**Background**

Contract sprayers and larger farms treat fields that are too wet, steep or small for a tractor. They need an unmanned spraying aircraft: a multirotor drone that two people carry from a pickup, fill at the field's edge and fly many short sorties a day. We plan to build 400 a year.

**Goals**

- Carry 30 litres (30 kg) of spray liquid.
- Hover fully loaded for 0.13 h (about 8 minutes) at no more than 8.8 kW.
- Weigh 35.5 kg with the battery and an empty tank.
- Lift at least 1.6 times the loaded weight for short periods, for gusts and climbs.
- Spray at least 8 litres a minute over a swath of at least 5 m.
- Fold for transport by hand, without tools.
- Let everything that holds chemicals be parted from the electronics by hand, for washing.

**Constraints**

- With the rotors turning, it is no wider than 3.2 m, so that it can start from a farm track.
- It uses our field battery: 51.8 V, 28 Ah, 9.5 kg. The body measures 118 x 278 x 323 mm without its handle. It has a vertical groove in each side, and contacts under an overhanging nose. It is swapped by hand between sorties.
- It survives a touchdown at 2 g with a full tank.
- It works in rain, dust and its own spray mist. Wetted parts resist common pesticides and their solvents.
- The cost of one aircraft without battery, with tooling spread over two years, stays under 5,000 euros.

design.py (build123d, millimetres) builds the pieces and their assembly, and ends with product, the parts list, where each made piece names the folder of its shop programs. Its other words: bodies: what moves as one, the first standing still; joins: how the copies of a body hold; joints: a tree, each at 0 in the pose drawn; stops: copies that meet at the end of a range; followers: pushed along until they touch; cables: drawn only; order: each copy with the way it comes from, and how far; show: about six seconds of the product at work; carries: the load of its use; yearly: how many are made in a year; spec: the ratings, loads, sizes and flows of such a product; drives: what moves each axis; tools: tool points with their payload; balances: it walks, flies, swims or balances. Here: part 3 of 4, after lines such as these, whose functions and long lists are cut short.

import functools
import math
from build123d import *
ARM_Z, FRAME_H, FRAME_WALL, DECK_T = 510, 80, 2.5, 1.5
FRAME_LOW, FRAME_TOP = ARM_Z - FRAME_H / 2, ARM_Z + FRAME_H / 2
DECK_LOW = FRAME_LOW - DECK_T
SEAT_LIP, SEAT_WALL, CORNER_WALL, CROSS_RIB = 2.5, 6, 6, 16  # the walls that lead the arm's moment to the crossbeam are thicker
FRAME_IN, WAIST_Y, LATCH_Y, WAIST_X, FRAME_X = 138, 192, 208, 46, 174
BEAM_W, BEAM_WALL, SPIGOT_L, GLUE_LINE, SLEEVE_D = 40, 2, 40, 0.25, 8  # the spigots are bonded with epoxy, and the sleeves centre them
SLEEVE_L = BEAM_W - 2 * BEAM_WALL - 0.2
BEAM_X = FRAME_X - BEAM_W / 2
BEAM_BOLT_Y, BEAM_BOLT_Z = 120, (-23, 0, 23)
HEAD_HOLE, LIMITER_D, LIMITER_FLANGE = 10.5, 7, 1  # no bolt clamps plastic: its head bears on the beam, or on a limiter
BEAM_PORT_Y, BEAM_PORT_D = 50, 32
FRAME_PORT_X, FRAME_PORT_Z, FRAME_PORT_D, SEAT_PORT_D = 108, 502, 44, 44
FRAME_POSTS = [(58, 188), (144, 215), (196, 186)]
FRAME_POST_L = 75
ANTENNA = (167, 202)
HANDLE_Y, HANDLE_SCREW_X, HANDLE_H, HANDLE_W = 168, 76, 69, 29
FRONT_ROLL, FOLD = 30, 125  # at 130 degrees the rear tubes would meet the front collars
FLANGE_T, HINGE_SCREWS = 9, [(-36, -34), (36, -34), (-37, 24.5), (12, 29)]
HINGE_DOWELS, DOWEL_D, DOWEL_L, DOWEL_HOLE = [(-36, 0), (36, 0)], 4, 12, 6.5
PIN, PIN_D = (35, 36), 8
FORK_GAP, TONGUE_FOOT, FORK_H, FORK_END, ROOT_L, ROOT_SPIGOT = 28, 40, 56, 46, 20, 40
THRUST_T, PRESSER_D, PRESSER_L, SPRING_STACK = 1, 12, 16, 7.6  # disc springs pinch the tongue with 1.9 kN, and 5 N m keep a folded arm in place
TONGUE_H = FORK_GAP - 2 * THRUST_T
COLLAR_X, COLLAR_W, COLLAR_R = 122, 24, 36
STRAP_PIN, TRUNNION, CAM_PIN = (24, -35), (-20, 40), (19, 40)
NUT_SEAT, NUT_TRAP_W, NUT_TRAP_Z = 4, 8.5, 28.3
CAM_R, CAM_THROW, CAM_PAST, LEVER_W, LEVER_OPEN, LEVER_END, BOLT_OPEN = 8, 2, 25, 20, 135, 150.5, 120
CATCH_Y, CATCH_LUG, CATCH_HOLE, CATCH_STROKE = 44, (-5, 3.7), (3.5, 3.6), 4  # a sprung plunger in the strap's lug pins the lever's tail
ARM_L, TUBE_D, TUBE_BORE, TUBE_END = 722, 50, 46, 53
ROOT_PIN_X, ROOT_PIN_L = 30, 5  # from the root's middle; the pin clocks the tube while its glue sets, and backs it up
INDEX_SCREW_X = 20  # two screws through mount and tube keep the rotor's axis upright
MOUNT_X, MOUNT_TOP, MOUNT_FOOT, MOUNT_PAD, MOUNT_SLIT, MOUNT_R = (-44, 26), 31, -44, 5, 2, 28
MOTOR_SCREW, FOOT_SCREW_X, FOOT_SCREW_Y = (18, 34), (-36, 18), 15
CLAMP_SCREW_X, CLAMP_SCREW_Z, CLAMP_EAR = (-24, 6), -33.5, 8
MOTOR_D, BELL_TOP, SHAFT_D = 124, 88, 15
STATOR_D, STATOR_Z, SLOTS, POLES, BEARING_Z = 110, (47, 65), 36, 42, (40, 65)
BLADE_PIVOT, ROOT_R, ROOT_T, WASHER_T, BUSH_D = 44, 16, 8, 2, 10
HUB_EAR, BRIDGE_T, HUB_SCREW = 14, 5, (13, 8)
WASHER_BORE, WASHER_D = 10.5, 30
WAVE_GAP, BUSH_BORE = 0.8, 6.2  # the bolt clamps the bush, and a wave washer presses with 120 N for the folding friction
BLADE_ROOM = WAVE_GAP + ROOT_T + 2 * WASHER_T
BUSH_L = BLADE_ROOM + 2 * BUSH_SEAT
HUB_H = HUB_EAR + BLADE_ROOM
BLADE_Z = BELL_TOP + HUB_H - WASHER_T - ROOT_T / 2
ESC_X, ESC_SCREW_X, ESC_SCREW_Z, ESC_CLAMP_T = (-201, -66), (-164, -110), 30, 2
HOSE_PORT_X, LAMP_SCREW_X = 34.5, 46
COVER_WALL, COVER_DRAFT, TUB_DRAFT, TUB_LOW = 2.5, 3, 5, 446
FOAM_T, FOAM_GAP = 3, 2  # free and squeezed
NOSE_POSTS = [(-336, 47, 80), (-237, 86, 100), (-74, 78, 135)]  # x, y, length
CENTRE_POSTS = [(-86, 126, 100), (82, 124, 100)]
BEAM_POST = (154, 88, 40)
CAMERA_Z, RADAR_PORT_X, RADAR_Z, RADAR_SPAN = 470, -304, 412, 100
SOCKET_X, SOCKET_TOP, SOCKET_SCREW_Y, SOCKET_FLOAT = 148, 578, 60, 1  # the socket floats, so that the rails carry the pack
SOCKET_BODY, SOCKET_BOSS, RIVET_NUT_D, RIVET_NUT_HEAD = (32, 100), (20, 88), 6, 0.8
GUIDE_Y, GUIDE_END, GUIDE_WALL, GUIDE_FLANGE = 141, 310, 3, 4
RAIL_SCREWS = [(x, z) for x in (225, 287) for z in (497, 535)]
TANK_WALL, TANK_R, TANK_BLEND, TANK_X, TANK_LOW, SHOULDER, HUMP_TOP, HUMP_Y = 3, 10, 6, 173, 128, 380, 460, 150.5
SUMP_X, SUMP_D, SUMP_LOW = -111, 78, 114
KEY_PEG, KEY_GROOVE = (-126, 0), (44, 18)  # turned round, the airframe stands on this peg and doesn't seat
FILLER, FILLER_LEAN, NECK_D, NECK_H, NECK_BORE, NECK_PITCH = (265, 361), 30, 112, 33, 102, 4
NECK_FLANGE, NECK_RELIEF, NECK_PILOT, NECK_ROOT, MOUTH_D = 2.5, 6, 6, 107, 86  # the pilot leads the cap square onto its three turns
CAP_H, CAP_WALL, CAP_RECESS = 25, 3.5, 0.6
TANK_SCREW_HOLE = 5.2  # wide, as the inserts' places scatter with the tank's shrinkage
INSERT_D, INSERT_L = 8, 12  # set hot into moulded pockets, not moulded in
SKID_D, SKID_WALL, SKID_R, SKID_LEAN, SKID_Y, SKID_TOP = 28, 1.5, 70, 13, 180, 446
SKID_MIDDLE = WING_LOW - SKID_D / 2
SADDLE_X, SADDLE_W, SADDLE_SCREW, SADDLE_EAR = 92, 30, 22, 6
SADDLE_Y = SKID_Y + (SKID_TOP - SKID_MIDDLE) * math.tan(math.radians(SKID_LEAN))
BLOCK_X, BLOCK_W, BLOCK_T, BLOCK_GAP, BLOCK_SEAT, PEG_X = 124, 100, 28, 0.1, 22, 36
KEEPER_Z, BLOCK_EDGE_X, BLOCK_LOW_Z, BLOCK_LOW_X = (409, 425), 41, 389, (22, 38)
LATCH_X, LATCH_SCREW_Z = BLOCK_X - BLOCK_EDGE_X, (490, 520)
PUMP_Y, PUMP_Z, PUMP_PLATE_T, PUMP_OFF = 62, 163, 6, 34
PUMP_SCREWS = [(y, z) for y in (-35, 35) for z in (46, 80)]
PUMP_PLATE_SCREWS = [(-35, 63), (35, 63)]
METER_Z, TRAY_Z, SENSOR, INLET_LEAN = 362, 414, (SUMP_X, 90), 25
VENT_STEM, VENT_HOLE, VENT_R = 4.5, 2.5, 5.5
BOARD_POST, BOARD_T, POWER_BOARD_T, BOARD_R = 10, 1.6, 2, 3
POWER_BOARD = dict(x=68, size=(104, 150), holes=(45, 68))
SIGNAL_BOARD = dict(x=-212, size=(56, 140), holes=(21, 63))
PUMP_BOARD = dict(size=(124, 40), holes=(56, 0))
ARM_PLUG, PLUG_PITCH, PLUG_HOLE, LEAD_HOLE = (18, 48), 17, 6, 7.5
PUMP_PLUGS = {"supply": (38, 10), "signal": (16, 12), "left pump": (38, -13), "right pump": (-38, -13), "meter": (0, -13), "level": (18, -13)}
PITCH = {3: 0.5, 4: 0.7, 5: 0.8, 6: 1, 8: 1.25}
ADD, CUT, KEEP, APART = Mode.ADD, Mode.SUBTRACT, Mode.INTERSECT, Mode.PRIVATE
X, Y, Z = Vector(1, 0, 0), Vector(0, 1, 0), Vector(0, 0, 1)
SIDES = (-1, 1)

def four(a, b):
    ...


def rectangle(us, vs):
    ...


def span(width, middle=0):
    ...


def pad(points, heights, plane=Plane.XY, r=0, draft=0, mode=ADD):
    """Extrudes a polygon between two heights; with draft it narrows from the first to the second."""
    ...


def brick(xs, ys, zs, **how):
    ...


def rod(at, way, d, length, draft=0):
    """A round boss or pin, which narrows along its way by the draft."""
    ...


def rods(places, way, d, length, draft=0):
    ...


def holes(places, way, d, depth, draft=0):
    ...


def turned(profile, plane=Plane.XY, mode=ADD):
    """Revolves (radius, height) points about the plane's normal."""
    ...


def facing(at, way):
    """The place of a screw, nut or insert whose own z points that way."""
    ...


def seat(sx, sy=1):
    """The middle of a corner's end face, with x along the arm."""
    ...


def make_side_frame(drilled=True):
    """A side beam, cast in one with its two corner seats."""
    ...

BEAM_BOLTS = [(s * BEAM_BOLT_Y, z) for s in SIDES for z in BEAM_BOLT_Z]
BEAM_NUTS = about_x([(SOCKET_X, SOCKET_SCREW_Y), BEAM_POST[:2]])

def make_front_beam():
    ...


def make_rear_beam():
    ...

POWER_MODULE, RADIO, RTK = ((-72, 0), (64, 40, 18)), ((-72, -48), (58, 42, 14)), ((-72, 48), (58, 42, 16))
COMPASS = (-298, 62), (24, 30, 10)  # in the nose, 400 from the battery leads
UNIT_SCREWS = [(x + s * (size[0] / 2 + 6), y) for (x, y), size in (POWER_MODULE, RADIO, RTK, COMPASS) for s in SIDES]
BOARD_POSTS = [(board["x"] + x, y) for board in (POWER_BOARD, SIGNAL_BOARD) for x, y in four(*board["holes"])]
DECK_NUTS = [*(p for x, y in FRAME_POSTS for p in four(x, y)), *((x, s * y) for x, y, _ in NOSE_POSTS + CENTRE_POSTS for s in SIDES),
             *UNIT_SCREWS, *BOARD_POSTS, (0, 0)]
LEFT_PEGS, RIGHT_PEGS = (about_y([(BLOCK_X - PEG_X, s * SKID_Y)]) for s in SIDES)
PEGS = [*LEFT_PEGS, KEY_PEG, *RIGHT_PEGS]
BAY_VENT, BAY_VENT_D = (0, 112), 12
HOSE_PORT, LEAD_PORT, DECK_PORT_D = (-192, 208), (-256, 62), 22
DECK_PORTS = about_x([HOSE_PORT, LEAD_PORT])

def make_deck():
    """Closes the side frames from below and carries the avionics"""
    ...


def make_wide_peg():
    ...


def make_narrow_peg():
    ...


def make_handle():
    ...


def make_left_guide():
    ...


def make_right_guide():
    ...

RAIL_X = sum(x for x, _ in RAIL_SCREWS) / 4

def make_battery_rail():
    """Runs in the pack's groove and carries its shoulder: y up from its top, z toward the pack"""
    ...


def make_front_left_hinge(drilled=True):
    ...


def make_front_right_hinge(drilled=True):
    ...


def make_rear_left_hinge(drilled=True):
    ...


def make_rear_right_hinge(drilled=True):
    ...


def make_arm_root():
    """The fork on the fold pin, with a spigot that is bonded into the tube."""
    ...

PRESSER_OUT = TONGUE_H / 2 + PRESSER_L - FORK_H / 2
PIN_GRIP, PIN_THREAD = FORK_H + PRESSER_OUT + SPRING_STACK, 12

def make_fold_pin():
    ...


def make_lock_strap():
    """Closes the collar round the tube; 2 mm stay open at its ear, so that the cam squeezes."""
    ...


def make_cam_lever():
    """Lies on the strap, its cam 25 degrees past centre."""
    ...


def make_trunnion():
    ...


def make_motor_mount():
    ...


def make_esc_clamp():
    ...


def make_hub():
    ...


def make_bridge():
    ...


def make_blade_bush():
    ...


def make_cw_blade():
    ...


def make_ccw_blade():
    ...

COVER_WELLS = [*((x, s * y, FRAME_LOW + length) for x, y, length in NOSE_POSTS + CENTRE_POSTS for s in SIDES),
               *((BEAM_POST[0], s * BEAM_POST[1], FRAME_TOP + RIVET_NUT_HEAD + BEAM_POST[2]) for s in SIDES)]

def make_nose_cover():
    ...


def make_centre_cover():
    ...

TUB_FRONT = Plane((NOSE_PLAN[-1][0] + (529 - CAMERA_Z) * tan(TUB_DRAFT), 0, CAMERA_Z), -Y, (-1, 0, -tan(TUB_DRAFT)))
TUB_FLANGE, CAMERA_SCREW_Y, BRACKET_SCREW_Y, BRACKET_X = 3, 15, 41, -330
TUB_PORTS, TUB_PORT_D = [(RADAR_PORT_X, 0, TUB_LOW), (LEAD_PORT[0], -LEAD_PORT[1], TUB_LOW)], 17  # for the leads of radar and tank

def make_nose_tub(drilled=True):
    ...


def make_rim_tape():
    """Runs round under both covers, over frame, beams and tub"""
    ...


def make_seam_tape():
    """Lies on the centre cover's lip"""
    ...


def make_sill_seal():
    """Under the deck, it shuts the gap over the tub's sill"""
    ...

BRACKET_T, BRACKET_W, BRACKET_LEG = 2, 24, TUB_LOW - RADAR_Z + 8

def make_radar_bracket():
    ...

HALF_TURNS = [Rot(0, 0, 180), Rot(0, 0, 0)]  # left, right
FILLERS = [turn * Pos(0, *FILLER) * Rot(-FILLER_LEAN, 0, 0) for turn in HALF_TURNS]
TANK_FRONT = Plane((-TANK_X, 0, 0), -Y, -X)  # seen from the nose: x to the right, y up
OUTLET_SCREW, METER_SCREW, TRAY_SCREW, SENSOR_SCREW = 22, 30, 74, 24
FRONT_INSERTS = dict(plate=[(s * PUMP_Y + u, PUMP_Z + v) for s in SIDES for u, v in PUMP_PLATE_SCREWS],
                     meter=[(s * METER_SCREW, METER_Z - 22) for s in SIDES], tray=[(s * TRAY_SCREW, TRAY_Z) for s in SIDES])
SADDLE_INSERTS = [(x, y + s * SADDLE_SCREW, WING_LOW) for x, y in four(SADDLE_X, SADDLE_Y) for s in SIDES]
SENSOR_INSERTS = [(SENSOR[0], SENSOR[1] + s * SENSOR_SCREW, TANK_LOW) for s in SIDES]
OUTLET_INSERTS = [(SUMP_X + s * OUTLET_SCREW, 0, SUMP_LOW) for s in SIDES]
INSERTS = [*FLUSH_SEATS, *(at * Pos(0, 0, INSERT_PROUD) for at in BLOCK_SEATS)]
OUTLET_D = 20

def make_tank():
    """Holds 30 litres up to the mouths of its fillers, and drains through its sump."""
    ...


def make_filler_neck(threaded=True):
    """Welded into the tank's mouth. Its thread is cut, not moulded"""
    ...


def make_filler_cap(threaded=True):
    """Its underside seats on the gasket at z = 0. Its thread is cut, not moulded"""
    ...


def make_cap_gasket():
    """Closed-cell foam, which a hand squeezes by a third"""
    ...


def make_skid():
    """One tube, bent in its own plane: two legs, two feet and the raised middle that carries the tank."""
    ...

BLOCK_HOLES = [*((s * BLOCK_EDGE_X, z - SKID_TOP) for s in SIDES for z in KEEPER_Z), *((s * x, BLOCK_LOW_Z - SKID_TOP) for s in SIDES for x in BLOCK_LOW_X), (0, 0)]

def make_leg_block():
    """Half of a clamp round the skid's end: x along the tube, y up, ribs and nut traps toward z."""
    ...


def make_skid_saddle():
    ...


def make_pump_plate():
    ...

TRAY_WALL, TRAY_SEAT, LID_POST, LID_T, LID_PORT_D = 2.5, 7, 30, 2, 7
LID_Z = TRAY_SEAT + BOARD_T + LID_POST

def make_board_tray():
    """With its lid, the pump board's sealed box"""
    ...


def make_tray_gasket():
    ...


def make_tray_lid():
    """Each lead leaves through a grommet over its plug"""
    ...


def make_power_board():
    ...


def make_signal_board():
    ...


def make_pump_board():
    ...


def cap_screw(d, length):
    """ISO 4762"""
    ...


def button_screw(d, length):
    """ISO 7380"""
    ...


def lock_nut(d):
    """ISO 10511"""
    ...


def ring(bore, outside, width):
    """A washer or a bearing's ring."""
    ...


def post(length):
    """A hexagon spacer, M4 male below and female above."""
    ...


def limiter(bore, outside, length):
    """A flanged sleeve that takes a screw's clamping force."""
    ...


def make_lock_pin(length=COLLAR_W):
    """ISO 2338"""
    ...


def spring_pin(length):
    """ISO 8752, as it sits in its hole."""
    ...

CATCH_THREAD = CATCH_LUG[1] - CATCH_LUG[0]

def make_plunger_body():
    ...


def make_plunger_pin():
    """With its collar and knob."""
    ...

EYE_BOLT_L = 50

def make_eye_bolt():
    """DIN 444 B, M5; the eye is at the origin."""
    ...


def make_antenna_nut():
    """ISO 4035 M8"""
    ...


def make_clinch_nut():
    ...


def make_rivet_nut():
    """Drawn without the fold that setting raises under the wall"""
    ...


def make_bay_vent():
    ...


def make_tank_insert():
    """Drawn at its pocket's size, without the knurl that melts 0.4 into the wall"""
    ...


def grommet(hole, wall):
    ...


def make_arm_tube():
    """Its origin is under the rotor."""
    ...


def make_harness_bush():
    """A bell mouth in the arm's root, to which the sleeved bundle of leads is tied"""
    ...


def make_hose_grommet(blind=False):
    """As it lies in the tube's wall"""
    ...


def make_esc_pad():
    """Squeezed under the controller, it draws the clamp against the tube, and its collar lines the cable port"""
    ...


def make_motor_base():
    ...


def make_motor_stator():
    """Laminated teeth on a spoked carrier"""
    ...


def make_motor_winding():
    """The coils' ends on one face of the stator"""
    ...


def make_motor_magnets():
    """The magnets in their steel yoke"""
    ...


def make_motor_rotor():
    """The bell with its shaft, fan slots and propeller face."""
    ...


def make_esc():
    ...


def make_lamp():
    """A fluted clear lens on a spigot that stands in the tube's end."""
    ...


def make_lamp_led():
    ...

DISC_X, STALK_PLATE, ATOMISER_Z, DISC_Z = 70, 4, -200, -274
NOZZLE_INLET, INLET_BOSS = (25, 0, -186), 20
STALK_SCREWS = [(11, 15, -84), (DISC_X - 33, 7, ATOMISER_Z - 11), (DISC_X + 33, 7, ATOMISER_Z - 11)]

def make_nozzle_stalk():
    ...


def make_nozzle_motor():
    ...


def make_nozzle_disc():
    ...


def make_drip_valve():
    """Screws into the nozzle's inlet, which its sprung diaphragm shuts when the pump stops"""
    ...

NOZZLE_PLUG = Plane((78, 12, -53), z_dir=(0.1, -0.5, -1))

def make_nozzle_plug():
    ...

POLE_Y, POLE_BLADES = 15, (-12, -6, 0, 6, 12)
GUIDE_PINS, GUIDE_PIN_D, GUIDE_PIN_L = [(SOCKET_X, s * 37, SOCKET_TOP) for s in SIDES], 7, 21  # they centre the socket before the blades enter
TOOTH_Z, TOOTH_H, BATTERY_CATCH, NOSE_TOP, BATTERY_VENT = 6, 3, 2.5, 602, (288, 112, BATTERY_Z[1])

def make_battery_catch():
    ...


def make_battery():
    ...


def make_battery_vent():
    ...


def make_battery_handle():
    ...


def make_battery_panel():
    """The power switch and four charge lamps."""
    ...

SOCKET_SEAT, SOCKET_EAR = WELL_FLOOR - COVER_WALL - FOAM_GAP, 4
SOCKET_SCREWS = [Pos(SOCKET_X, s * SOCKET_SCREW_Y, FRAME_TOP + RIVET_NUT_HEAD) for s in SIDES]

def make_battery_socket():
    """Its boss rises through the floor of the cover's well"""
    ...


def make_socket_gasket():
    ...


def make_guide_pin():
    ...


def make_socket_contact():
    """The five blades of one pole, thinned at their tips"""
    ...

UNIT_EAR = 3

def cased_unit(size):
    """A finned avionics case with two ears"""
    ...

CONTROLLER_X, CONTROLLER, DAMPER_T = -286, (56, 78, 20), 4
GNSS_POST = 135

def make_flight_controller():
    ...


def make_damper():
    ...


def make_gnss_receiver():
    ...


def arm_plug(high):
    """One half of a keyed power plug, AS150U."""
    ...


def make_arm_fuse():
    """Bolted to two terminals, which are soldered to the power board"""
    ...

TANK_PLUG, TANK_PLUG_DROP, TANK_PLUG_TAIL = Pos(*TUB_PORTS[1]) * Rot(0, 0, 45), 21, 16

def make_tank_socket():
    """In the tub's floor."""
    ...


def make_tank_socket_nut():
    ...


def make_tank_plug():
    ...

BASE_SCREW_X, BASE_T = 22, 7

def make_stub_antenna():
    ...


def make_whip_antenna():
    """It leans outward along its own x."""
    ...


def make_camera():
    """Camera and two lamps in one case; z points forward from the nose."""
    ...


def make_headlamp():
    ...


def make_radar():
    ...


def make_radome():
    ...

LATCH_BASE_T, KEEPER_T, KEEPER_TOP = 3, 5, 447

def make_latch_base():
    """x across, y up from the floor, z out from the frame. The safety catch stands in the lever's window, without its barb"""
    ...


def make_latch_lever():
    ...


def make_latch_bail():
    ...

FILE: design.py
def make_latch_keeper():
    with BuildPart() as keeper:
        pad([(402, 0), (KEEPER_TOP, 0), (KEEPER_TOP, 12), (KEEPER_TOP - 8, 12), (KEEPER_TOP - 8, 9.1), (KEEPER_TOP - 3, 9.1),
             (KEEPER_TOP - 3, 3), (432, 3), (430, KEEPER_T), (402, KEEPER_T)], span(19), Plane.YZ)
        holes([(0, z, 0) for z in KEEPER_Z], Z, 4.5, KEEPER_T)
    return keeper.part


# Bought units of the spray system: x to the right and y up as seen from the nose, z forward

PUMP_AXIS = Plane((0, 0, PUMP_OFF), X, Y)
PUMP_PORT, PUMP_FOOT, PUMP_TOP = 36, 4.5, 98


def make_pump():
    """Valve head below, crank case, and the motor with its driver above."""
    with BuildPart() as pump:
        brick(span(56), span(56), (-12, 14), plane=PUMP_AXIS, r=9)
        turned([(0, 14), (26, 14), (26, 30), (31, 32), (31, 38), (27, 40), (27, 52), (29, 52), (29, 92), (25, PUMP_TOP), (0, PUMP_TOP)], PUMP_AXIS)
        rods([PUMP_AXIS.from_local_coords((*p, -17)) for p in four(22, 22)], Y, 9, 36)
        for _, y in PUMP_SCREWS[:2]:
            brick(span(82), span(13, y), (0, PUMP_FOOT), r=5)
            brick(span(36), span(11, y), (0, 14))
        rod((-PUMP_PORT, 0, PUMP_OFF), X, 18, 2 * PUMP_PORT)
        holes([(-PUMP_PORT, 0, PUMP_OFF)], X, 10, 2 * PUMP_PORT)
        turned([(0, 17), (16, 17), (16, 34), (4.05, 34), (4.05, 54), (16.5, 54), (16.5, 86), (2.6, 86), (2.6, PUMP_TOP), (0, PUMP_TOP)], PUMP_AXIS, CUT)
        holes([(*p, 0) for p in PUMP_SCREWS], Z, 4.5, PUMP_FOOT)
    return pump.part


def make_pump_rotor():
    """Magnet, shaft and the eccentric that works the diaphragm"""
    with BuildPart() as rotor:
        turned([(0, 30), (4, 30), (4, 54.1), (16, 54.1), (16, 85), (0, 85)], PUMP_AXIS)
        rod((2, 20, PUMP_OFF), Y, 24, 13.9)
    return rotor.part


def make_pump_elbow(hose=8):
    """A push-in elbow; its stem points to -x, its mouth up."""
    with BuildPart() as elbow:
        rod((-10, 0, 0), X, 10, 10)
        rod((0, 0, 0), X, 14, 10)
        rod((10, -8, 0), Y, 15, 36)
        holes([(10, 28, 0)], -Y, hose, 32)
        holes([(-10, 0, 0)], X, 6.5, 20)
    return elbow.part


PUMP_OUT = PUMP_PLATE_T + PUMP_OFF
OUTLET_FLANGE, OUTLET_GROOVE, OUTLET_L, BOWL_D, BOWL_BORE, DRAIN_THREAD = 5, 2.35, 36, 28, 21, 8
SUCTION_D, SUCTION_Y, SUCTION_Z, SUCTION_OUT = 10, PUMP_Y - PUMP_PORT - 10, 15, 30


def make_outlet():
    """Hangs under the sump: z down, and x along its two ports toward the pumps."""
    ports = [(0, s * SUCTION_Y, SUCTION_Z) for s in SIDES]
    with BuildPart() as outlet:
        brick(span(58), span(37), (0, OUTLET_FLANGE), r=8)
        rod((0, 0, 0), -Z, OUTLET_D - 1, TANK_WALL - 1)
        rod((0, 0, 0), Z, BOWL_D, OUTLET_L)
        rod(ports[0], Y, 13, 2 * SUCTION_Y)
        rods([Vector(at) - X * 7 for at in ports], X, 15, SUCTION_OUT + 7)
        holes([(0, 0, -TANK_WALL)], Z, 14, OUTLET_L)
        holes([(0, 0, OUTLET_FLANGE)], Z, BOWL_BORE, OUTLET_L)
        holes(ports[:1], Y, 8, 2 * SUCTION_Y)
        holes([Vector(at) - X * 4.5 for at in ports], X, SUCTION_D, SUCTION_OUT + 4.5)
        holes([(s * OUTLET_SCREW, 0, 0) for s in SIDES], Z, TANK_SCREW_HOLE, OUTLET_FLANGE)
        turned(rectangle((11.9, 15.8), (0, OUTLET_GROOVE)), mode=CUT)
    return outlet.part


def make_drain_cap():
    """Unscrewed, it empties the tank and brings the strainer out."""
    with BuildPart() as cap:
        rod((0, 0, OUTLET_L - DRAIN_THREAD), Z, BOWL_D + 6, DRAIN_THREAD + 3)
        brick(span(4), span(BOWL_D), (OUTLET_L + 3, OUTLET_L + 10), r=1.5)
        holes([(0, 0, OUTLET_L)], -Z, BOWL_D, DRAIN_THREAD)
    return cap.part


def make_outlet_seal():
    with BuildPart() as seal:
        Torus(13.5, 1.5)
    return seal.part


def make_strainer():
    """A sleeve in the drain cap, drawn without the mesh over its windows"""
    with BuildPart() as strainer:
        turned(rectangle((7, 8.5), (OUTLET_FLANGE, OUTLET_L)))
        for turn in (0, 90):
            brick(span(20), span(7), (OUTLET_FLANGE + 3, OUTLET_L - 3), plane=Plane.XY.rotated((0, 0, turn)), mode=CUT)
    return strainer.part


def make_vent_valve():
    """An umbrella under the cap's vent holes lets air in, and a duckbill in its stem lets pressure out"""
    stem, top = VENT_STEM / 2, CAP_WALL + 0.8 - CAP_RECESS
    with BuildPart() as valve:
        turned([(1, -1.5), (3.5, -1.5), (9, -0.6), (9, 0), (stem, 0), (stem, top), (stem + 0.5, top), (stem - 0.4, top + 1.5), (0, top + 1.5), (0, top + 1), (1, top - 1)])
    return valve.part


def make_flow_meter():
    """Two channels, in at the sides and out at the front"""
    with BuildPart() as meter:
        brick(span(84), span(30), (0, 28), r=4)
        brick(span(76), (-29, 0), (0, UNIT_EAR), r=5)
        for s in SIDES:
            rod((s * 40, 0, 16), X * s, 14, 12)
            rod((s * 24, 0, 26), Z, 14, 12)
            holes([(s * 52, 0, 16)], X * -s, 8, 26)
            holes([(s * 24, 0, 38)], -Z, 8.2, 27)
            holes([(s * METER_SCREW, -22, 0)], Z, 5, UNIT_EAR)
    return meter.part


def make_level_sensor():
    with BuildPart() as sensor:
        rod((0, 0, 0), Z, 32, 14, 3)
        brick(span(14), span(2 * SENSOR_SCREW + 14), (0, UNIT_EAR), r=6)
        holes([(0, s * SENSOR_SCREW, 0) for s in SIDES], Z, 5, UNIT_EAR)
    return sensor.part


# Where the copies stand

class Arm:
    """The frames of one arm. Hand 1 has its pin on the left and a clockwise rotor."""

    def __init__(self, name, sx, sy, hub_turn, blade_turns):
        self.name, self.sx, self.sy, self.hand = name, sx, sy, sx * sy
        self.seat = seat(sx, sy)
        self.hinge = self.seat * Rot(self.hand * FRONT_ROLL * (sx < 0), 0, 0)
        self.root = self.hinge * Pos(PIN[0], 0, 0) * Rot(90 - 90 * self.hand, 0, 0)
        self.pin = self.hinge * Pos(PIN[0], self.hand * PIN[1], 0)
        self.pin_head = self.pin * Pos(0, 0, FORK_H / 2 + PRESSER_OUT * (self.hand < 0))
        self.lock = self.hinge * Pos(COLLAR_X, 0, 0) * Rot(0, 0, 90 - 90 * self.hand)
        self.tip = self.seat * Pos(ARM_L, 0, 0)
        self.rotor = self.tip * Rot(0, 0, hub_turn)
        self.hub = self.rotor * Pos(0, 0, BELL_TOP) * Rot(0, 0, 90)
        self.blade_turns = blade_turns
        self.blades = [self.rotor * Pos(0, s * BLADE_PIVOT, BLADE_Z) * Rot(0, 0, 180 - s * turn) for s, turn in zip(SIDES, blade_turns)]

    def lock_pin(self, at, length):
        return self.lock * facing((-length / 2, *at), X)


ARMS = [Arm("front left", -1, -1, 4.5, (1, 0)), Arm("front right", -1, 1, -7, (0, 2)), Arm("rear left", 1, -1, 1.5, (2, 0)), Arm("rear right", 1, 1, 0, (0, 2))]
FRONT_ARMS, REAR_ARMS = ARMS[:2], ARMS[2:]
FLANKS = [Plane((0, 0, 0), X * -s, Y * s).location for s in SIDES]  # x along the side, y up, z outward
BLOCKS = [flank * Pos(s * BLOCK_X, SKID_TOP, SKID_Y) for flank in FLANKS for s in SIDES]
LATCHES = [flank * Pos(s * LATCH_X, 0, LATCH_Y) for flank in FLANKS for s in SIDES]
BLOCK_BOLTS = [block * Pos(x, y, 0) for block, s in zip(BLOCKS, SIDES * 2) for x, y in BLOCK_HOLES if abs(x) in (0, BLOCK_LOW_X[1]) or x == s * BLOCK_EDGE_X]
KEEPER_BOLTS = [latch * Pos(0, z, -BLOCK_T) for latch in LATCHES for z in KEEPER_Z]
FRONT = TANK_FRONT.location
PUMP_PLATES = [FRONT * Pos(-s * PUMP_Y, PUMP_Z, 0) for s in SIDES]
PUMPS = [plate * Pos(0, 0, PUMP_PLATE_T) for plate in PUMP_PLATES]
TRAY = FRONT * Pos(0, TRAY_Z, 0)
TRAY_BOSSES = [TRAY * Pos(s * PUMP_BOARD["holes"][0], 0, TRAY_SEAT) for s in SIDES]
INLETS = [at * Pos(s * PUMP_PORT, 0, PUMP_OFF) * Rot(180 + INLET_LEAN, 90 - 90 * s, 0) for at, s in zip(PUMPS, SIDES)]
OUTLET = Plane((SUMP_X, 0, SUMP_LOW), -X, -Z).location
GUIDE_LIMITERS = [facing((FRAME_X, y, ARM_Z + z), X) for y, z in BEAM_BOLTS]
TUB_LIMITERS = [facing((-FRAME_X, s * BEAM_BOLT_Y, ARM_Z), -X) for s in SIDES]
PLUNGERS = [a.lock * Pos(0, CATCH_Y, CATCH_LUG[0]) for a in ARMS]
BOARD_Z = FRAME_LOW + BOARD_POST
SOCKETS = [Pos(POWER_BOARD["x"] + x, y, BOARD_Z + POWER_BOARD_T) for x, y in four(*ARM_PLUG)]
SOCKET_H, PLUG_H = 14, 22
FUSES = [Pos(POWER_BOARD["x"] - 12, y, BOARD_Z + POWER_BOARD_T) for y in (-27, -9, 9, 27)]
ANTENNAS = [Pos(a.sx * ANTENNA[0], a.sy * ANTENNA[1], FRAME_TOP) * Rot(*a.seat.orientation) for a in ARMS]
FRAME_POST_PLACES = [p for x, y in FRAME_POSTS for p in four(x, y)]


def cover_posts(length):
    return [Pos(x, s * y, FRAME_LOW) for x, y, long in NOSE_POSTS + CENTRE_POSTS if long == length for s in SIDES]


if __name__ == "__main__":
    side_frame, handle, rail, wide_peg, narrow_peg = make_side_frame(), make_handle(), make_battery_rail(), make_wide_peg(), make_narrow_peg()
    contact, guide_pin, rivet_nut, plunger, plunger_pin = make_socket_contact(), make_guide_pin(), make_rivet_nut(), make_plunger_body(), make_plunger_pin()
    harness_bush, blind_grommet, drip_valve, bail, inlet = make_harness_bush(), make_hose_grommet(True), make_drip_valve(), make_latch_bail(), make_pump_elbow(SUCTION_D)

    root, fold_pin, strap, lever, trunnion, eye_bolt = make_arm_root(), make_fold_pin(), make_lock_strap(), make_cam_lever(), make_trunnion(), make_eye_bolt()
    strap_pin, cam_pin, tube, mount, esc, esc_clamp = make_lock_pin(), make_lock_pin(LEVER_W), make_arm_tube(), make_motor_mount(), make_esc(), make_esc_clamp()
    motor_base, stator, winding, magnets, bell = make_motor_base(), make_motor_stator(), make_motor_winding(), make_motor_magnets(), make_motor_rotor()
    hub, bridge, bush, cw_blade, ccw_blade, lamp, led = make_hub(), make_bridge(), make_blade_bush(), make_cw_blade(), make_ccw_blade(), make_lamp(), make_lamp_led()
    stalk, nozzle_motor, disc, pump, pump_rotor, elbow = make_nozzle_stalk(), make_nozzle_motor(), make_nozzle_disc(), make_pump(), make_pump_rotor(), make_pump_elbow()
    skid, block, saddle, pump_plate, cap, cap_gasket = make_skid(), make_leg_block(), make_skid_saddle(), make_pump_plate(), make_filler_cap(), make_cap_gasket()
    latch_base, latch_lever, keeper, insert, neck = make_latch_base(), make_latch_lever(), make_latch_keeper(), make_tank_insert(), make_filler_neck()
    stub, whip, antenna_nut, headlamp, nozzle_plug = make_stub_antenna(), make_whip_antenna(), make_antenna_nut(), make_headlamp(), make_nozzle_plug()
    clinch_nut, esc_pad, hose_grommet, vent_valve = make_clinch_nut(), make_esc_pad(), make_hose_grommet(), make_vent_valve()
    assembly = Compound(children=[
        *[at * side_frame for at in HALF_TURNS],  # Side frame
        Pos(-BEAM_X, 0, ARM_Z) * make_front_beam(),  # Front beam-1
        Pos(BEAM_X, 0, ARM_Z) * make_rear_beam(),  # Rear beam-1
        *[at * limiter(5.3, LIMITER_D, TUB_FLANGE) for at in TUB_LIMITERS],  # Tub limiter
        *[at * limiter(5.3, LIMITER_D, GUIDE_FLANGE) for at in GUIDE_LIMITERS],  # Guide limiter
        *[at * Pos(0, 0, t + LIMITER_FLANGE) * button_screw(5, 55) for places, t in ((GUIDE_LIMITERS, GUIDE_FLANGE), (TUB_LIMITERS, TUB_FLANGE)) for at in places],  # Beam bolt
        *[facing((-FRAME_X, y, ARM_Z + z), -X) * button_screw(5, 50) for y, z in BEAM_BOLTS if z],  # Short beam bolt
        *[facing((s * (FRAME_X - BEAM_W), y, ARM_Z + z), X * -s) * lock_nut(5) for s in SIDES for y, z in BEAM_BOLTS],  # Beam nut
        *[facing((s * BEAM_X - SLEEVE_L / 2, y, ARM_Z + z), X) * ring(5.2, SLEEVE_D, SLEEVE_L) for y, z in BEAM_BOLTS for s in SIDES],  # Beam sleeve
        *[facing((x, s * BEAM_PORT_Y, ARM_Z), X) * grommet(BEAM_PORT_D, BEAM_WALL) for x in (-FRAME_X, BEAM_W - BEAM_WALL - FRAME_X) for s in SIDES],  # Beam grommet
        *[facing((x, y, FRAME_PORT_Z), Y * y) * grommet(FRAME_PORT_D, FRAME_WALL) for x, y in four(FRAME_PORT_X, FRAME_IN)],  # Frame grommet
        *[a.seat * facing((0, 0, 0), -X) * grommet(SEAT_PORT_D, SEAT_WALL) for a in ARMS],  # Seat grommet
        Pos(0, 0, DECK_LOW) * make_deck(),  # Deck-1
        *[facing((*p, DECK_LOW), -Z) * clinch_nut for p in DECK_NUTS],  # Deck nut
        *[Pos(*p, DECK_LOW) * grommet(DECK_PORT_D, DECK_T) for p in DECK_PORTS],  # Deck grommet
        Pos(*BAY_VENT, DECK_LOW) * make_bay_vent(),  # Bay vent-1
        *[Pos(*p, FRAME_LOW) * post(FRAME_POST_L) for p in FRAME_POST_PLACES],  # Frame post
        *[Pos(*p, FRAME_TOP) * button_screw(4, 12) for p in FRAME_POST_PLACES],  # Frame screw
        *[Pos(*p, DECK_LOW) * wide_peg for p in (*LEFT_PEGS, KEY_PEG)],  # Wide peg
        *[Pos(*p, DECK_LOW) * narrow_peg for p in RIGHT_PEGS],  # Narrow peg
        *[Pos(*p, FRAME_LOW) * cap_screw(5, 10) for p in PEGS],  # Peg screw
        *[Pos(0, s * HANDLE_Y, FRAME_TOP) * handle for s in SIDES],  # Carry handle
        *[Pos(*p, FRAME_TOP + 4) * cap_screw(5, 16) for p in four(HANDLE_SCREW_X, HANDLE_Y)],  # Handle screw
        *[facing((*p, FRAME_TOP - FRAME_WALL), -Z) * lock_nut(5) for p in four(HANDLE_SCREW_X, HANDLE_Y)],  # Handle nut
        Location() * make_left_guide(),  # Left battery guide-1
        Location() * make_right_guide(),  # Right battery guide-1
        *[Plane((RAIL_X, s * GUIDE_Y, FRAME_TOP), X * s, Y * -s).location * rail for s in SIDES],  # Battery rail
        *[facing((x, s * (GUIDE_Y + GUIDE_WALL), z), Y * s) * cap_screw(4, 12) for s in SIDES for x, z in RAIL_SCREWS],  # Rail screw
        ARMS[0].hinge * make_front_left_hinge(),  # Front left hinge base-1
        ARMS[1].hinge * make_front_right_hinge(),  # Front right hinge base-1
        ARMS[2].hinge * make_rear_left_hinge(),  # Rear left hinge base-1
        ARMS[3].hinge * make_rear_right_hinge(),  # Rear right hinge base-1
        *[a.seat * facing((-DOWEL_L / 2, *p), X) * spring_pin(DOWEL_L) for a in ARMS for p in HINGE_DOWELS],  # Hinge dowel
        *[a.seat * facing((FLANGE_T, a.hand * y, z), X) * cap_screw(5, 20) for a in ARMS for y, z in HINGE_SCREWS],  # Hinge screw
        *[a.root * root for a in ARMS],  # Arm root
        *[a.seat * Pos(PIN[0] + ROOT_PIN_X, 0, -TUBE_D / 2) * spring_pin(ROOT_PIN_L) for a in ARMS],  # Root pin
        *[a.root * facing((-ROOT_L / 2, 0, 0), X) * harness_bush for a in ARMS],  # Harness bush
        *[a.root * Pos(0, PIN[1], TONGUE_H / 2) * ring(PIN_D + 0.2, 18, THRUST_T) for a in ARMS],  # Thrust washer
        *[a.root * facing((0, PIN[1], -TONGUE_H / 2), -Z) * ring(PIN_D, PRESSER_D - 0.04, PRESSER_L) for a in ARMS],  # Presser bush
        *[a.pin_head * fold_pin for a in ARMS],  # Fold pin
        *[a.pin_head * Pos(0, 0, -PIN_GRIP) * ring(8.2, 16, SPRING_STACK) for a in ARMS],  # Disc springs
        *[a.pin_head * facing((0, 0, -PIN_GRIP), -Z) * ring(6.4, 12, 1.6) for a in ARMS],  # Fold washer
        *[a.pin_head * facing((0, 0, -PIN_GRIP - 1.6), -Z) * lock_nut(6) for a in ARMS],  # Fold nut
        *[a.lock * strap for a in ARMS],  # Lock strap
        *[at * plunger for at in PLUNGERS],  # Plunger body
        *[at * plunger_pin for at in PLUNGERS],  # Plunger pin
        *[a.lock_pin(STRAP_PIN, COLLAR_W) * strap_pin for a in ARMS],  # Strap pin
        *[a.lock * Pos(0, *TRUNNION) * trunnion for a in ARMS],  # Trunnion
        *[a.lock * Pos(0, *CAM_PIN) * eye_bolt for a in ARMS],  # Eye bolt
        *[a.lock * Pos(0, *TRUNNION) * Plane((0, -NUT_SEAT, 0), Z, -Y).location * lock_nut(5) for a in ARMS],  # Eye bolt nut
        *[a.lock * lever for a in ARMS],  # Cam lever
        *[a.lock_pin(CAM_PIN, LEVER_W) * cam_pin for a in ARMS],  # Cam pin
        *[a.tip * tube for a in ARMS],  # Arm tube
        *[a.tip * mount for a in ARMS],  # Motor mount
        *[a.tip * facing((x, CLAMP_EAR, CLAMP_SCREW_Z), Y) * cap_screw(4, 16) for a in ARMS for x in CLAMP_SCREW_X],  # Clamp screw
        *[a.tip * facing((INDEX_SCREW_X, s * MOUNT_R, 0), Y * s) * button_screw(4, 6) for a in ARMS for s in SIDES],  # Index screw
        *[a.tip * motor_base for a in ARMS],  # Motor base
        *[a.tip * stator for a in ARMS],  # Motor stator
        *[a.tip * facing((0, 0, z), Z * s) * winding for a in ARMS for s, z in zip(SIDES, STATOR_Z)],  # Motor winding
        *[a.tip * Pos(0, 0, z) * ring(20.5, 32, 9) for a in ARMS for z in BEARING_Z],  # Motor bearing outer ring
        *[a.tip * Pos(0, 0, z) * ring(SHAFT_D, 20.4, 9) for a in ARMS for z in BEARING_Z],  # Motor bearing inner ring
        *[a.rotor * bell for a in ARMS],  # Motor rotor
        *[a.rotor * magnets for a in ARMS],  # Motor magnets
        *[a.tip * facing((*p, MOUNT_TOP - MOUNT_PAD), -Z) * cap_screw(4, 12) for a in ARMS for p in four(*MOTOR_SCREW)],  # Motor screw
        *[a.hub * hub for a in ARMS],  # Hub
        *[a.hub * Pos(*p, HUB_H - 8) * cap_screw(4, 25) for a in ARMS for p in four(*HUB_SCREW)],  # Hub screw
        *[a.hub * Pos(0, 0, HUB_H) * bridge for a in ARMS],  # Hub bridge
        *[at * cw_blade for a in ARMS if a.hand > 0 for at in a.blades],  # CW propeller blade
        *[at * ccw_blade for a in ARMS if a.hand < 0 for at in a.blades],  # CCW propeller blade
        *[at * Pos(0, 0, -(BUSH_L + WAVE_GAP) / 2) * bush for a in ARMS for at in a.blades],  # Pivot bush
        *[at * Pos(0, 0, -(BLADE_ROOM + WAVE_GAP) / 2) * ring(WASHER_BORE, WASHER_D, WAVE_GAP) for a in ARMS for at in a.blades],  # Wave washer
        *[at * Pos(0, 0, z) * ring(WASHER_BORE, WASHER_D, WASHER_T) for a in ARMS for at in a.blades for z in (-ROOT_T / 2 - WASHER_T, ROOT_T / 2)],  # Friction washer
        *[at * Pos(0, 0, ROOT_T / 2 + WASHER_T + BRIDGE_T) * cap_screw(6, 30) for a in ARMS for at in a.blades],  # Pivot bolt
        *[a.tip * esc for a in ARMS],  # Speed controller
        *[a.tip * esc_pad for a in ARMS],  # Controller pad
        *[a.tip * hose_grommet for a in REAR_ARMS],  # Hose grommet
        *[a.tip * blind_grommet for a in FRONT_ARMS],  # Blind grommet
        *[a.tip * Pos(sum(ESC_SCREW_X) / 2, 0, 0) * esc_clamp for a in ARMS],  # Controller clamp
        *[a.tip * facing((x, s * (TUBE_D / 2 + ESC_CLAMP_T), ESC_SCREW_Z), Y * s) * cap_screw(3, 8) for a in ARMS for s in SIDES for x in ESC_SCREW_X],  # Controller screw
        *[a.tip * Pos(TUBE_END, 0, 0) * lamp for a in ARMS],  # Lamp lens
        *[a.tip * Pos(TUBE_END, 0, 0) * led for a in ARMS],  # Lamp LED
        *[a.tip * facing((LAMP_SCREW_X, s * TUBE_D / 2, 0), Y * s) * button_screw(3, 8) for a in ARMS for s in SIDES],  # Lamp screw
        *[a.tip * stalk for a in REAR_ARMS],  # Nozzle stalk
        *[a.tip * Pos(DISC_X, 0, 0) * nozzle_motor for a in REAR_ARMS],  # Nozzle motor
        *[a.tip * Pos(DISC_X, 0, 0) * disc for a in REAR_ARMS],  # Nozzle disc
        *[a.tip * facing((x, s * y, z), Y * s) * button_screw(4, 6) for a in REAR_ARMS for s in SIDES for x, y, z in STALK_SCREWS],  # Stalk screw
        *[a.tip * Pos(NOZZLE_INLET) * Pos(0, 0, -INLET_BOSS) * drip_valve for a in REAR_ARMS],  # Anti-drip valve
        *[a.tip * NOZZLE_PLUG.location * nozzle_plug for a in REAR_ARMS],  # Nozzle plug
        *[a.tip * facing((x, s * FOOT_SCREW_Y, MOUNT_FOOT - STALK_PLATE), -Z) * cap_screw(4, 8) for a in REAR_ARMS for x in FOOT_SCREW_X for s in SIDES],  # Nozzle screw
        Location() * make_nose_tub(),  # Nose tub-1
        Pos(*TUB_PORTS[0]) * grommet(TUB_PORT_D, COVER_WALL),  # Tub grommet-1
        TANK_PLUG * make_tank_socket(),  # Tank socket-1
        TANK_PLUG * Pos(0, 0, COVER_WALL) * make_tank_socket_nut(),  # Tank socket nut-1
        TANK_PLUG * make_tank_plug(),  # Tank plug-1
        Location() * make_nose_cover(),  # Nose cover-1
        Location() * make_centre_cover(),  # Centre cover-1
        Location() * make_rim_tape(),  # Rim tape-1
        Location() * make_seam_tape(),  # Seam tape-1
        Location() * make_sill_seal(),  # Sill seal-1
        *[at * post(80) for at in cover_posts(80)],  # Short cover post
        *[at * post(100) for at in cover_posts(100)],  # Cover post
        *[at * post(GNSS_POST) for at in [*cover_posts(GNSS_POST), Pos(0, 0, FRAME_LOW)]],  # Long cover post
        *[Pos(BEAM_POST[0], s * BEAM_POST[1], FRAME_TOP + RIVET_NUT_HEAD) * post(BEAM_POST[2]) for s in SIDES],  # Beam post
        *[Pos(*at) * Pos(0, 0, COVER_WALL) * button_screw(4, 8) for at in COVER_WELLS],  # Cover screw
        TUB_FRONT.location * make_camera(),  # Camera-1
        *[TUB_FRONT.location * Pos(s * 35, 0, 13) * headlamp for s in SIDES],  # Headlamp
        *[TUB_FRONT.location * facing((s * CAMERA_SCREW_Y, 6, -COVER_WALL), -Z) * cap_screw(3, 10) for s in SIDES],  # Camera screw
        Pos(BRACKET_X, 0, TUB_LOW) * make_radar_bracket(),  # Radar bracket-1
        *[Pos(BRACKET_X, s * BRACKET_SCREW_Y, TUB_LOW + COVER_WALL) * button_screw(4, 10) for s in SIDES],  # Bracket screw
        *[facing((BRACKET_X, s * BRACKET_SCREW_Y, TUB_LOW - BRACKET_T), -Z) * lock_nut(4) for s in SIDES],  # Bracket nut
        Pos(BRACKET_X - 4, 0, RADAR_Z) * make_radar(),  # Radar-1
        Pos(BRACKET_X - 4, 0, RADAR_Z) * make_radome(),  # Radar window-1
        *[facing((BRACKET_X - 4, s * (RADAR_SPAN / 2 + BRACKET_T), RADAR_Z), Y * s) * button_screw(4, 10) for s in SIDES],  # Radar screw
        *[at * stub for at in ANTENNAS[:2]],  # RTK antenna
        *[at * whip for at in ANTENNAS[2:]],  # Whip antenna
        *[at * Pos(s * BASE_SCREW_X, 0, BASE_T) * button_screw(3, 6) for at in ANTENNAS[:2] for s in SIDES],  # Base screw
        *[at * facing((0, 0, -FRAME_WALL), -Z) * antenna_nut for at in ANTENNAS],  # Antenna nut
        *[Pos(*p, FRAME_LOW) * post(BOARD_POST) for p in BOARD_POSTS],  # Board post
        Pos(POWER_BOARD["x"], 0, BOARD_Z) * make_power_board(),  # Power board-1
        Pos(SIGNAL_BOARD["x"], 0, BOARD_Z) * make_signal_board(),  # Signal board-1
        *[Pos(*p, BOARD_Z + (POWER_BOARD_T if p[0] > 0 else BOARD_T)) * button_screw(4, 8) for p in BOARD_POSTS],  # Board screw
        *[at * arm_plug(SOCKET_H) for at in SOCKETS],  # Arm socket
        *[at * Pos(0, 0, SOCKET_H) * arm_plug(PLUG_H) for at in SOCKETS],  # Arm plug
        *[at * make_arm_fuse() for at in FUSES],  # Arm fuse
        Pos(CONTROLLER_X, 0, FRAME_LOW) * make_damper(),  # Damping pad-1
        Pos(CONTROLLER_X, 0, FRAME_LOW + DAMPER_T) * make_flight_controller(),  # Flight controller-1
        Pos(*POWER_MODULE[0], FRAME_LOW) * cased_unit(POWER_MODULE[1]),  # Power module-1
        Pos(*RADIO[0], FRAME_LOW) * cased_unit(RADIO[1]),  # Radio receiver-1
        Pos(*RTK[0], FRAME_LOW) * cased_unit(RTK[1]),  # RTK receiver-1
        Pos(*COMPASS[0], FRAME_LOW) * cased_unit(COMPASS[1]),  # Compass-1
        *[Pos(*p, FRAME_LOW + UNIT_EAR) * button_screw(4, 8) for p in UNIT_SCREWS],  # Unit screw
        Pos(0, 0, FRAME_LOW + GNSS_POST) * make_gnss_receiver(),  # GNSS receiver-1
        Location() * make_battery_socket(),  # Battery socket-1
        *[Pos(SOCKET_X, s * POLE_Y, SOCKET_TOP) * contact for s in SIDES],  # Socket contact
        *[Pos(at) * guide_pin for at in GUIDE_PINS],  # Guide pin
        Location() * make_socket_gasket(),  # Socket gasket-1
        *[Pos(*p, FRAME_TOP) * rivet_nut for p in BEAM_NUTS],  # Rivet nut
        *[at * limiter(4.3, 6, SOCKET_EAR) for at in SOCKET_SCREWS],  # Socket limiter
        *[at * Pos(0, 0, SOCKET_EAR + LIMITER_FLANGE) * cap_screw(4, 12) for at in SOCKET_SCREWS],  # Socket screw
        Location() * make_battery(),  # Battery-1
        Location() * make_battery_handle(),  # Battery handle-1
        Location() * make_battery_panel(),  # Battery switch panel-1
        Pos(BATTERY_VENT) * make_battery_vent(),  # Battery vent-1
        Location() * make_battery_catch(),  # Battery catch-1
        *[at * latch_base for at in LATCHES],  # Latch base
        *[at * latch_lever for at in LATCHES],  # Latch lever
        *[at * bail for at in LATCHES],  # Latch bail
        *[at * keeper for at in LATCHES],  # Latch keeper
        *[at * Pos(0, z, LATCH_BASE_T) * cap_screw(4, 10) for at in LATCHES for z in LATCH_SCREW_Z],  # Latch screw
        Location() * make_tank(),  # Tank-1
        *[at * insert for at in INSERTS],  # Tank insert
        *[at * neck for at in FILLERS],  # Filler neck
        *[at * Pos(0, 0, NECK_H + FOAM_GAP) * Rot(0, 0, -20) * cap for at in FILLERS],  # Filler cap
        *[at * Pos(0, 0, NECK_H + FOAM_GAP - FOAM_T) * cap_gasket for at in FILLERS],  # Cap gasket
        *[at * Pos(0, 0, NECK_H + FOAM_GAP + CAP_RECESS) * vent_valve for at in FILLERS],  # Vent valve
        *[flank * Pos(0, SKID_TOP, SKID_Y) * Rot(-SKID_LEAN, 0, 0) * skid for flank in FLANKS],  # Skid
        *[at * Rot(0, turn, 0) * block for at in BLOCKS for turn in (0, 180)],  # Leg block
        *[at * Pos(0, 0, BLOCK_SEAT) * cap_screw(4, 50) for at in BLOCK_BOLTS],  # Block bolt
        *[at * Pos(0, 0, BLOCK_T + KEEPER_T) * cap_screw(4, 60) for at in KEEPER_BOLTS],  # Keeper bolt
        *[at * Pos(0, 0, -BLOCK_SEAT) * Rot(0, 180, 0) * lock_nut(4) for at in BLOCK_BOLTS + KEEPER_BOLTS],  # Block nut
        *[at * Pos(s * BLOCK_LOW_X[0], BLOCK_LOW_Z - SKID_TOP, BLOCK_SEAT) * cap_screw(4, 60) for at in BLOCKS for s in SIDES],  # Tank screw
        *[Pos(*p, SKID_MIDDLE) * saddle for p in four(SADDLE_X, SADDLE_Y)],  # Skid saddle
        *[facing((x, y, z - SADDLE_EAR - 0.3), -Z) * cap_screw(4, 16) for x, y, z in SADDLE_INSERTS],  # Saddle screw
        *[at * pump_plate for at in PUMP_PLATES],  # Pump plate
        *[at * Pos(*p, 0) * cap_screw(4, 12) for at in PUMPS for p in PUMP_PLATE_SCREWS],  # Plate screw
        *[at * pump for at in PUMPS],  # Pump
        *[at * pump_rotor for at in PUMPS],  # Pump shaft
        *[at * Pos(*p, PUMP_FOOT) * cap_screw(4, 10) for at in PUMPS for p in PUMP_SCREWS],  # Pump screw
        *[at * Pos(-s * PUMP_PORT, 0, PUMP_OFF) * Rot(0, 90 + 90 * s, 0) * elbow for at, s in zip(PUMPS, SIDES)],  # Pump elbow
        *[at * inlet for at in INLETS],  # Inlet elbow
        OUTLET * make_outlet(),  # Tank outlet-1
        OUTLET * make_drain_cap(),  # Drain cap-1
        OUTLET * Pos(0, 0, OUTLET_GROOVE / 2) * make_outlet_seal(),  # Outlet seal-1
        OUTLET * make_strainer(),  # Strainer-1
        *[facing((x, y, z - OUTLET_FLANGE), -Z) * cap_screw(4, 12) for x, y, z in OUTLET_INSERTS],  # Outlet screw
        FRONT * Pos(0, METER_Z, 0) * make_flow_meter(),  # Flow meter-1
        Pos(*SENSOR, TANK_LOW) * Rot(180, 0, 0) * make_level_sensor(),  # Level sensor-1
        TRAY * make_board_tray(),  # Board tray-1
        *[at * Rot(180, 0, 0) * ring(4, 5, 5) for at in TRAY_BOSSES],  # Tray insert
        TRAY * Pos(0, 0, TRAY_SEAT) * make_pump_board(),  # Pump board-1
        *[at * Pos(0, 0, BOARD_T) * post(LID_POST) for at in TRAY_BOSSES],  # Lid post
        TRAY * Pos(0, 0, LID_Z - FOAM_T) * make_tray_gasket(),  # Tray gasket-1
        TRAY * Pos(0, 0, LID_Z) * make_tray_lid(),  # Tray lid-1
        *[TRAY * Pos(*p, LID_Z) * grommet(LID_PORT_D, LID_T) for p in PUMP_PLUGS.values()],  # Lid grommet
        *[at * Pos(0, 0, BOARD_T + LID_POST + LID_T) * button_screw(4, 8) for at in TRAY_BOSSES],  # Lid screw
        *[FRONT * Pos(*p, UNIT_EAR) * cap_screw(4, 12) for p in FRONT_INSERTS["meter"] + FRONT_INSERTS["tray"]],  # Fitting screw
        *[facing((x, y, z - UNIT_EAR), -Z) * cap_screw(4, 12) for x, y, z in SENSOR_INSERTS],  # Sensor screw
    ])


# The product

BLACK, WHITE, CARBON = "#1b1c1e plastic", "#f1f1ee plastic", "#242422 plastic"
ANODISED, PAINTED, STEEL = "#18191b anodised", "#18191b paint", "stainless steel"
NYLON, ALUMINIUM, SHEET, PROFILE = "PA6-GF30", "aluminium 6061-T6", "aluminium 5052-H32", "aluminium 6063-T6"


def made(folder, material, finish, **more):
    return {"folder": folder, "material": material, "finish": finish, **more}


def bought(name, finish, material, grams, threads=()):
    return {"bought": name, "finish": finish, "material": material, "grams": grams, "threads": list(threads)}


def thread(d, at, way, length, male=False, pitch=None):
    return {"male": male, "d": d, "pitch": pitch or PITCH[d], "from": Vector(at), "to": Vector(at) + way * length}


def spacer(length):
    return bought(f"hexagon spacer M4 x {length}, male-female", "aluminium", "aluminium", round(0.11 * length, 1), [thread(4, (0, 0, 0), -Z, 6, True), thread(4, (0, 0, length), -Z, 8)])


MOTOR = "brushless outrunner motor 11118, 95 rpm/V, 52 V, 150 A and 5700 W peak, sensorless, IPX6"
NOZZLE = "centrifugal nozzle with stalk, brushless motor and driver, 52 V 100 W, 360 W peak, 16000 rpm, IP55"
PUMP = "brushless diaphragm pump with motor and driver, 52 V 60 W, 5 L/min, IP67"
BATTERY = "smart lithium battery 14S 51.8 V 28 Ah with sprung catch, switch, fuse, protection board and thermistor"
LATCH, LAMP = "stainless toggle latch clip with safety catch", "LED position lamp 12 V 2 W for 50 mm tube"
CAMERA, RADAR = "FPV camera with two LED lamps, 12 V 6 W, IP67", "obstacle radar 24 GHz, 12 V 2 W, CAN, IP67"
SOCKET = "floating multi-blade power socket, 200 A steady and 500 A peak, with guide pins, gasket and CAN contacts"
BLADES = "folding carbon-laminate propeller blade for a 50 inch rotor, 3000 rpm, "
PLUNGER, ARM_PLUGS = "stainless index plunger M6 with spring, pin 3", "AS150U plug and socket pair, 70 A steady and 150 A peak"
SUMP_OUTLET = "flanged tank outlet with strainer, sealed drain cap and two push-in ports 10 mm"
TANK_LINK = "M16 bulkhead socket and angled plug, 2 + 6 poles, 10 A, IP67"

STANDARD = {  # screws that have no lock nut come with a nylon locking patch
    "ISO4762 M3x8": ["Controller screw"], "ISO4762 M3x10": ["Camera screw"], "ISO4762 M4x8": ["Nozzle screw"], "ISO4762 M4x10": ["Pump screw", "Latch screw"],
    "ISO4762 M4x12": ["Motor screw", "Socket screw", "Rail screw", "Plate screw", "Outlet screw", "Fitting screw", "Sensor screw"],
    "ISO4762 M4x16": ["Clamp screw", "Saddle screw"], "ISO4762 M4x25": ["Hub screw"], "ISO4762 M4x50": ["Block bolt"], "ISO4762 M4x60": ["Tank screw", "Keeper bolt"],
    "ISO4762 M5x10": ["Peg screw"], "ISO4762 M5x16": ["Handle screw"], "ISO4762 M5x20": ["Hinge screw"], "ISO4762 M6x30": ["Pivot bolt"],
    "ISO7380 M3x6": ["Base screw"], "ISO7380 M3x8": ["Lamp screw"], "ISO7380 M4x6": ["Index screw", "Stalk screw"], "ISO7380 M4x8": ["Cover screw", "Board screw", "Unit screw", "Lid screw"],
    "ISO7380 M4x10": ["Bracket screw", "Radar screw"], "ISO7380 M4x12": ["Frame screw"], "ISO7380 M5x50": ["Short beam bolt"], "ISO7380 M5x55": ["Beam bolt"],
    "ISO10511 M4": ["Block nut", "Bracket nut"], "ISO10511 M5": ["Beam nut", "Handle nut", "Eye bolt nut"], "ISO10511 M6": ["Fold nut"], "ISO4035 M8": ["Antenna nut"], "ISO7089 M6": ["Fold washer"],
    "ISO2338 5x24": ["Strap pin"], "ISO2338 5x20": ["Cam pin"], "CLINCH M4": ["Deck nut"],
}
pieces = {
    "Side frame": made("side_frame", "aluminium A356", "#20221f paint"),
    "Front beam": made("front_beam", PROFILE, ANODISED),
    "Rear beam": made("rear_beam", PROFILE, ANODISED),
    "Deck": made("deck", SHEET, ANODISED),
    "Wide peg": made("wide_peg", "stainless steel 303", STEEL),
    "Narrow peg": made("narrow_peg", "stainless steel 303", STEEL),
    "Carry handle": made("handle", NYLON, BLACK),
    "Left battery guide": made("left_guide", NYLON, BLACK),
    "Right battery guide": made("right_guide", NYLON, BLACK),
    "Battery rail": made("battery_rail", "acetal (POM)", BLACK),
    **{f"{a.name.capitalize()} hinge base": made(a.name.replace(" ", "_") + "_hinge", "aluminium A356", PAINTED) for a in ARMS},
    "Arm root": made("arm_root", ALUMINIUM, ANODISED),
    "Fold pin": made("fold_pin", "stainless steel 303", STEEL, threads=[thread(6, (0, 0, -PIN_GRIP - 1.5), -Z, PIN_THREAD - 1.5, True)]),
    "Lock strap": made("lock_strap", ALUMINIUM, ANODISED),
    "Cam lever": made("cam_lever", ALUMINIUM, ANODISED),
    "Trunnion": made("trunnion", "brass C360", "brass"),
    "Motor mount": made("motor_mount", ALUMINIUM, ANODISED),
    "Controller clamp": made("esc_clamp", SHEET, ANODISED),
    "Hub": made("hub", ALUMINIUM, ANODISED),
    "Hub bridge": made("bridge", ALUMINIUM, ANODISED),
    "Pivot bush": made("blade_bush", "stainless steel 303", STEEL),
    "Nose tub": made("nose_tub", "ASA", BLACK),
    "Nose cover": made("nose_cover", "ASA", "#1596f0 plastic"),
    "Centre cover": made("centre_cover", "ASA", BLACK),
    "Radar bracket": made("radar_bracket", SHEET, ANODISED),
    "Tank": made("tank", "HDPE", WHITE),
    "Filler neck": made("filler_neck", "HDPE", WHITE, threads=[thread(NECK_D, (0, 0, NECK_H - NECK_PILOT), -Z, NECK_H - NECK_PILOT - NECK_RELIEF - NECK_FLANGE, True, NECK_PITCH)]),
    "Filler cap": made("filler_cap", "PP", BLACK, threads=[thread(NECK_D, (0, 0, 0), -Z, CAP_H - CAP_WALL, False, NECK_PITCH)]),
    "Cap gasket": made("cap_gasket", "foam", "black foam"),
    "Skid": made("skid", ALUMINIUM, PAINTED),
    "Leg block": made("leg_block", NYLON, BLACK),
    "Skid saddle": made("skid_saddle", PROFILE, ANODISED),
    "Pump plate": made("pump_plate", SHEET, ANODISED),
    "Board tray": made("board_tray", "ASA", BLACK),
    "Tray lid": made("tray_lid", SHEET, ANODISED),
    "Tray gasket": made("tray_gasket", "foam", "black foam"),
    "Power board": made("power_board", "FR4", "green"),
    "Signal board": made("signal_board", "FR4", "green"),
    "Pump board": made("pump_board", "FR4", "green"),
    **{name: {"bought": size, "finish": STEEL} for size, names in STANDARD.items() for name in names},
    "Outlet seal": {"bought": "ORING 24x3", "material": "rubber FKM"},
    "Tray insert": bought("knurled heat-set insert M4 x 5", "brass", "brass", 0.4, [thread(4, (0, 0, 0), Z, 5)]),
    "Tank insert": bought("blind knurled heat-set insert M4 x 12", "brass", "brass", 4, [thread(4, (0, 0, 0), -Z, INSERT_L - 1)]),
    "Eye bolt": bought("eye bolt DIN 444 B M5 x 50", STEEL, STEEL, 10, [thread(5, (0, -EYE_BOLT_L, 0), Y, 16, True)]),
    "Frame post": spacer(FRAME_POST_L), "Short cover post": spacer(80), "Cover post": spacer(100), "Long cover post": spacer(GNSS_POST),
    "Beam post": spacer(BEAM_POST[2]), "Board post": spacer(BOARD_POST), "Lid post": spacer(LID_POST),
    "Beam sleeve": bought("aluminium spacer sleeve 8 x 5.2, cut to 35.8", "aluminium", "aluminium", 2.8),
    "Tub limiter": bought("flanged compression limiter M5 x 3", STEEL, STEEL, 1.1),
    "Guide limiter": bought("flanged compression limiter M5 x 4", STEEL, STEEL, 1.2),
    "Socket limiter": bought("flanged compression limiter M4 x 4", STEEL, STEEL, 1.2),
    "Rivet nut": bought("knurled rivet nut M4, flat head", STEEL, STEEL, 1.4, [thread(4, (0, 0, RIVET_NUT_HEAD), -Z, 9 + RIVET_NUT_HEAD)]),
    "Hinge dowel": bought("slotted pin ISO 8752 4 x 12", STEEL, STEEL, 0.7),
    "Root pin": bought("slotted pin ISO 8752 4 x 5", STEEL, STEEL, 0.3),
    "Thrust washer": bought("bronze thrust washer 8.2 x 18 x 1", "bronze", "phosphor bronze", 1.8),
    "Presser bush": bought("bronze bush 8 x 12 x 16", "bronze", "phosphor bronze", 8.8),
    "Disc springs": bought("eight stainless disc springs DIN 2093 A16 in four pairs, 8.6 free, 1.9 kN at 7.6", STEEL, "stainless spring steel 301", 8.4),
    "Wave washer": bought("three-wave spring washer 10.5 x 30, strip 0.3, preset, 1.4 free, 120 N at 0.8", STEEL, "stainless spring steel 301", 1.5),
    "Plunger body": bought(PLUNGER, ANODISED, STEEL, 2.5, [thread(6, (0, 0, 0), Z, CATCH_THREAD, True)]),
    "Plunger pin": bought(PLUNGER, BLACK, STEEL, 2.5),
    "Rim tape": bought("self-adhesive closed-cell EPDM foam tape 7 x 3", "black foam", "foam", 4),
    "Seam tape": bought("self-adhesive closed-cell EPDM foam tape 7 x 3, cut to the seam", "black foam", "foam", 1.2),
    "Sill seal": bought("self-adhesive closed-cell EPDM foam strip 10 x 10", "black foam", "foam", 2.4),
    "Bay vent": bought("push-in membrane vent 12 mm, IP67", "black rubber", "rubber EPDM", 0.6),
    "Harness bush": bought("rubber bell-mouth bush 40 x 34", "black rubber", "rubber EPDM", 7),
    "Frame grommet": bought("rubber grommet 44 x 2.5", "black rubber", "rubber EPDM", 2.5),
    "Seat grommet": bought("rubber grommet 44 x 6", "black rubber", "rubber EPDM", 3),
    "Blind grommet": bought("blind oval rubber grommet 20 x 12 x 2", "black rubber", "rubber EPDM", 1.4),
    "Controller pad": bought("self-adhesive closed-cell EPDM foam pad with cable collar, 3 mm", "black foam", "foam", 2),
    "Hose grommet": bought("oval rubber grommet 20 x 12 x 2", "black rubber", "rubber EPDM", 0.7),
    "Beam grommet": bought("rubber grommet 32 x 2", "black rubber", "rubber EPDM", 1.5),
    "Deck grommet": bought("rubber grommet 22 x 1.5", "black rubber", "rubber EPDM", 1),
    "Tub grommet": bought("rubber grommet 17 x 2.5", "black rubber", "rubber EPDM", 0.8),
    "Lid grommet": bought("sealing rubber grommet 7 x 2 for a 4 mm lead", "black rubber", "rubber EPDM", 0.3),
    "Arm tube": bought("carbon fibre tube 50 x 46, 3K twill, cut and drilled", "#2a2b2b plastic", "carbon fibre", 335),
    "CW propeller blade": bought(BLADES + "clockwise", CARBON, "carbon fibre", 205),
    "CCW propeller blade": bought(BLADES + "anticlockwise", CARBON, "carbon fibre", 205),
    "Friction washer": bought("nylon thrust washer 10.5 x 30 x 2", "#8d8f90 plastic", "PA6", 1.4),
    "Motor base": bought(MOTOR, ANODISED, "aluminium", 190, [thread(4, (*p, MOUNT_TOP), Z, 9) for p in four(*MOTOR_SCREW)]),
    "Motor stator": bought(MOTOR, "steel", "steel", 330),
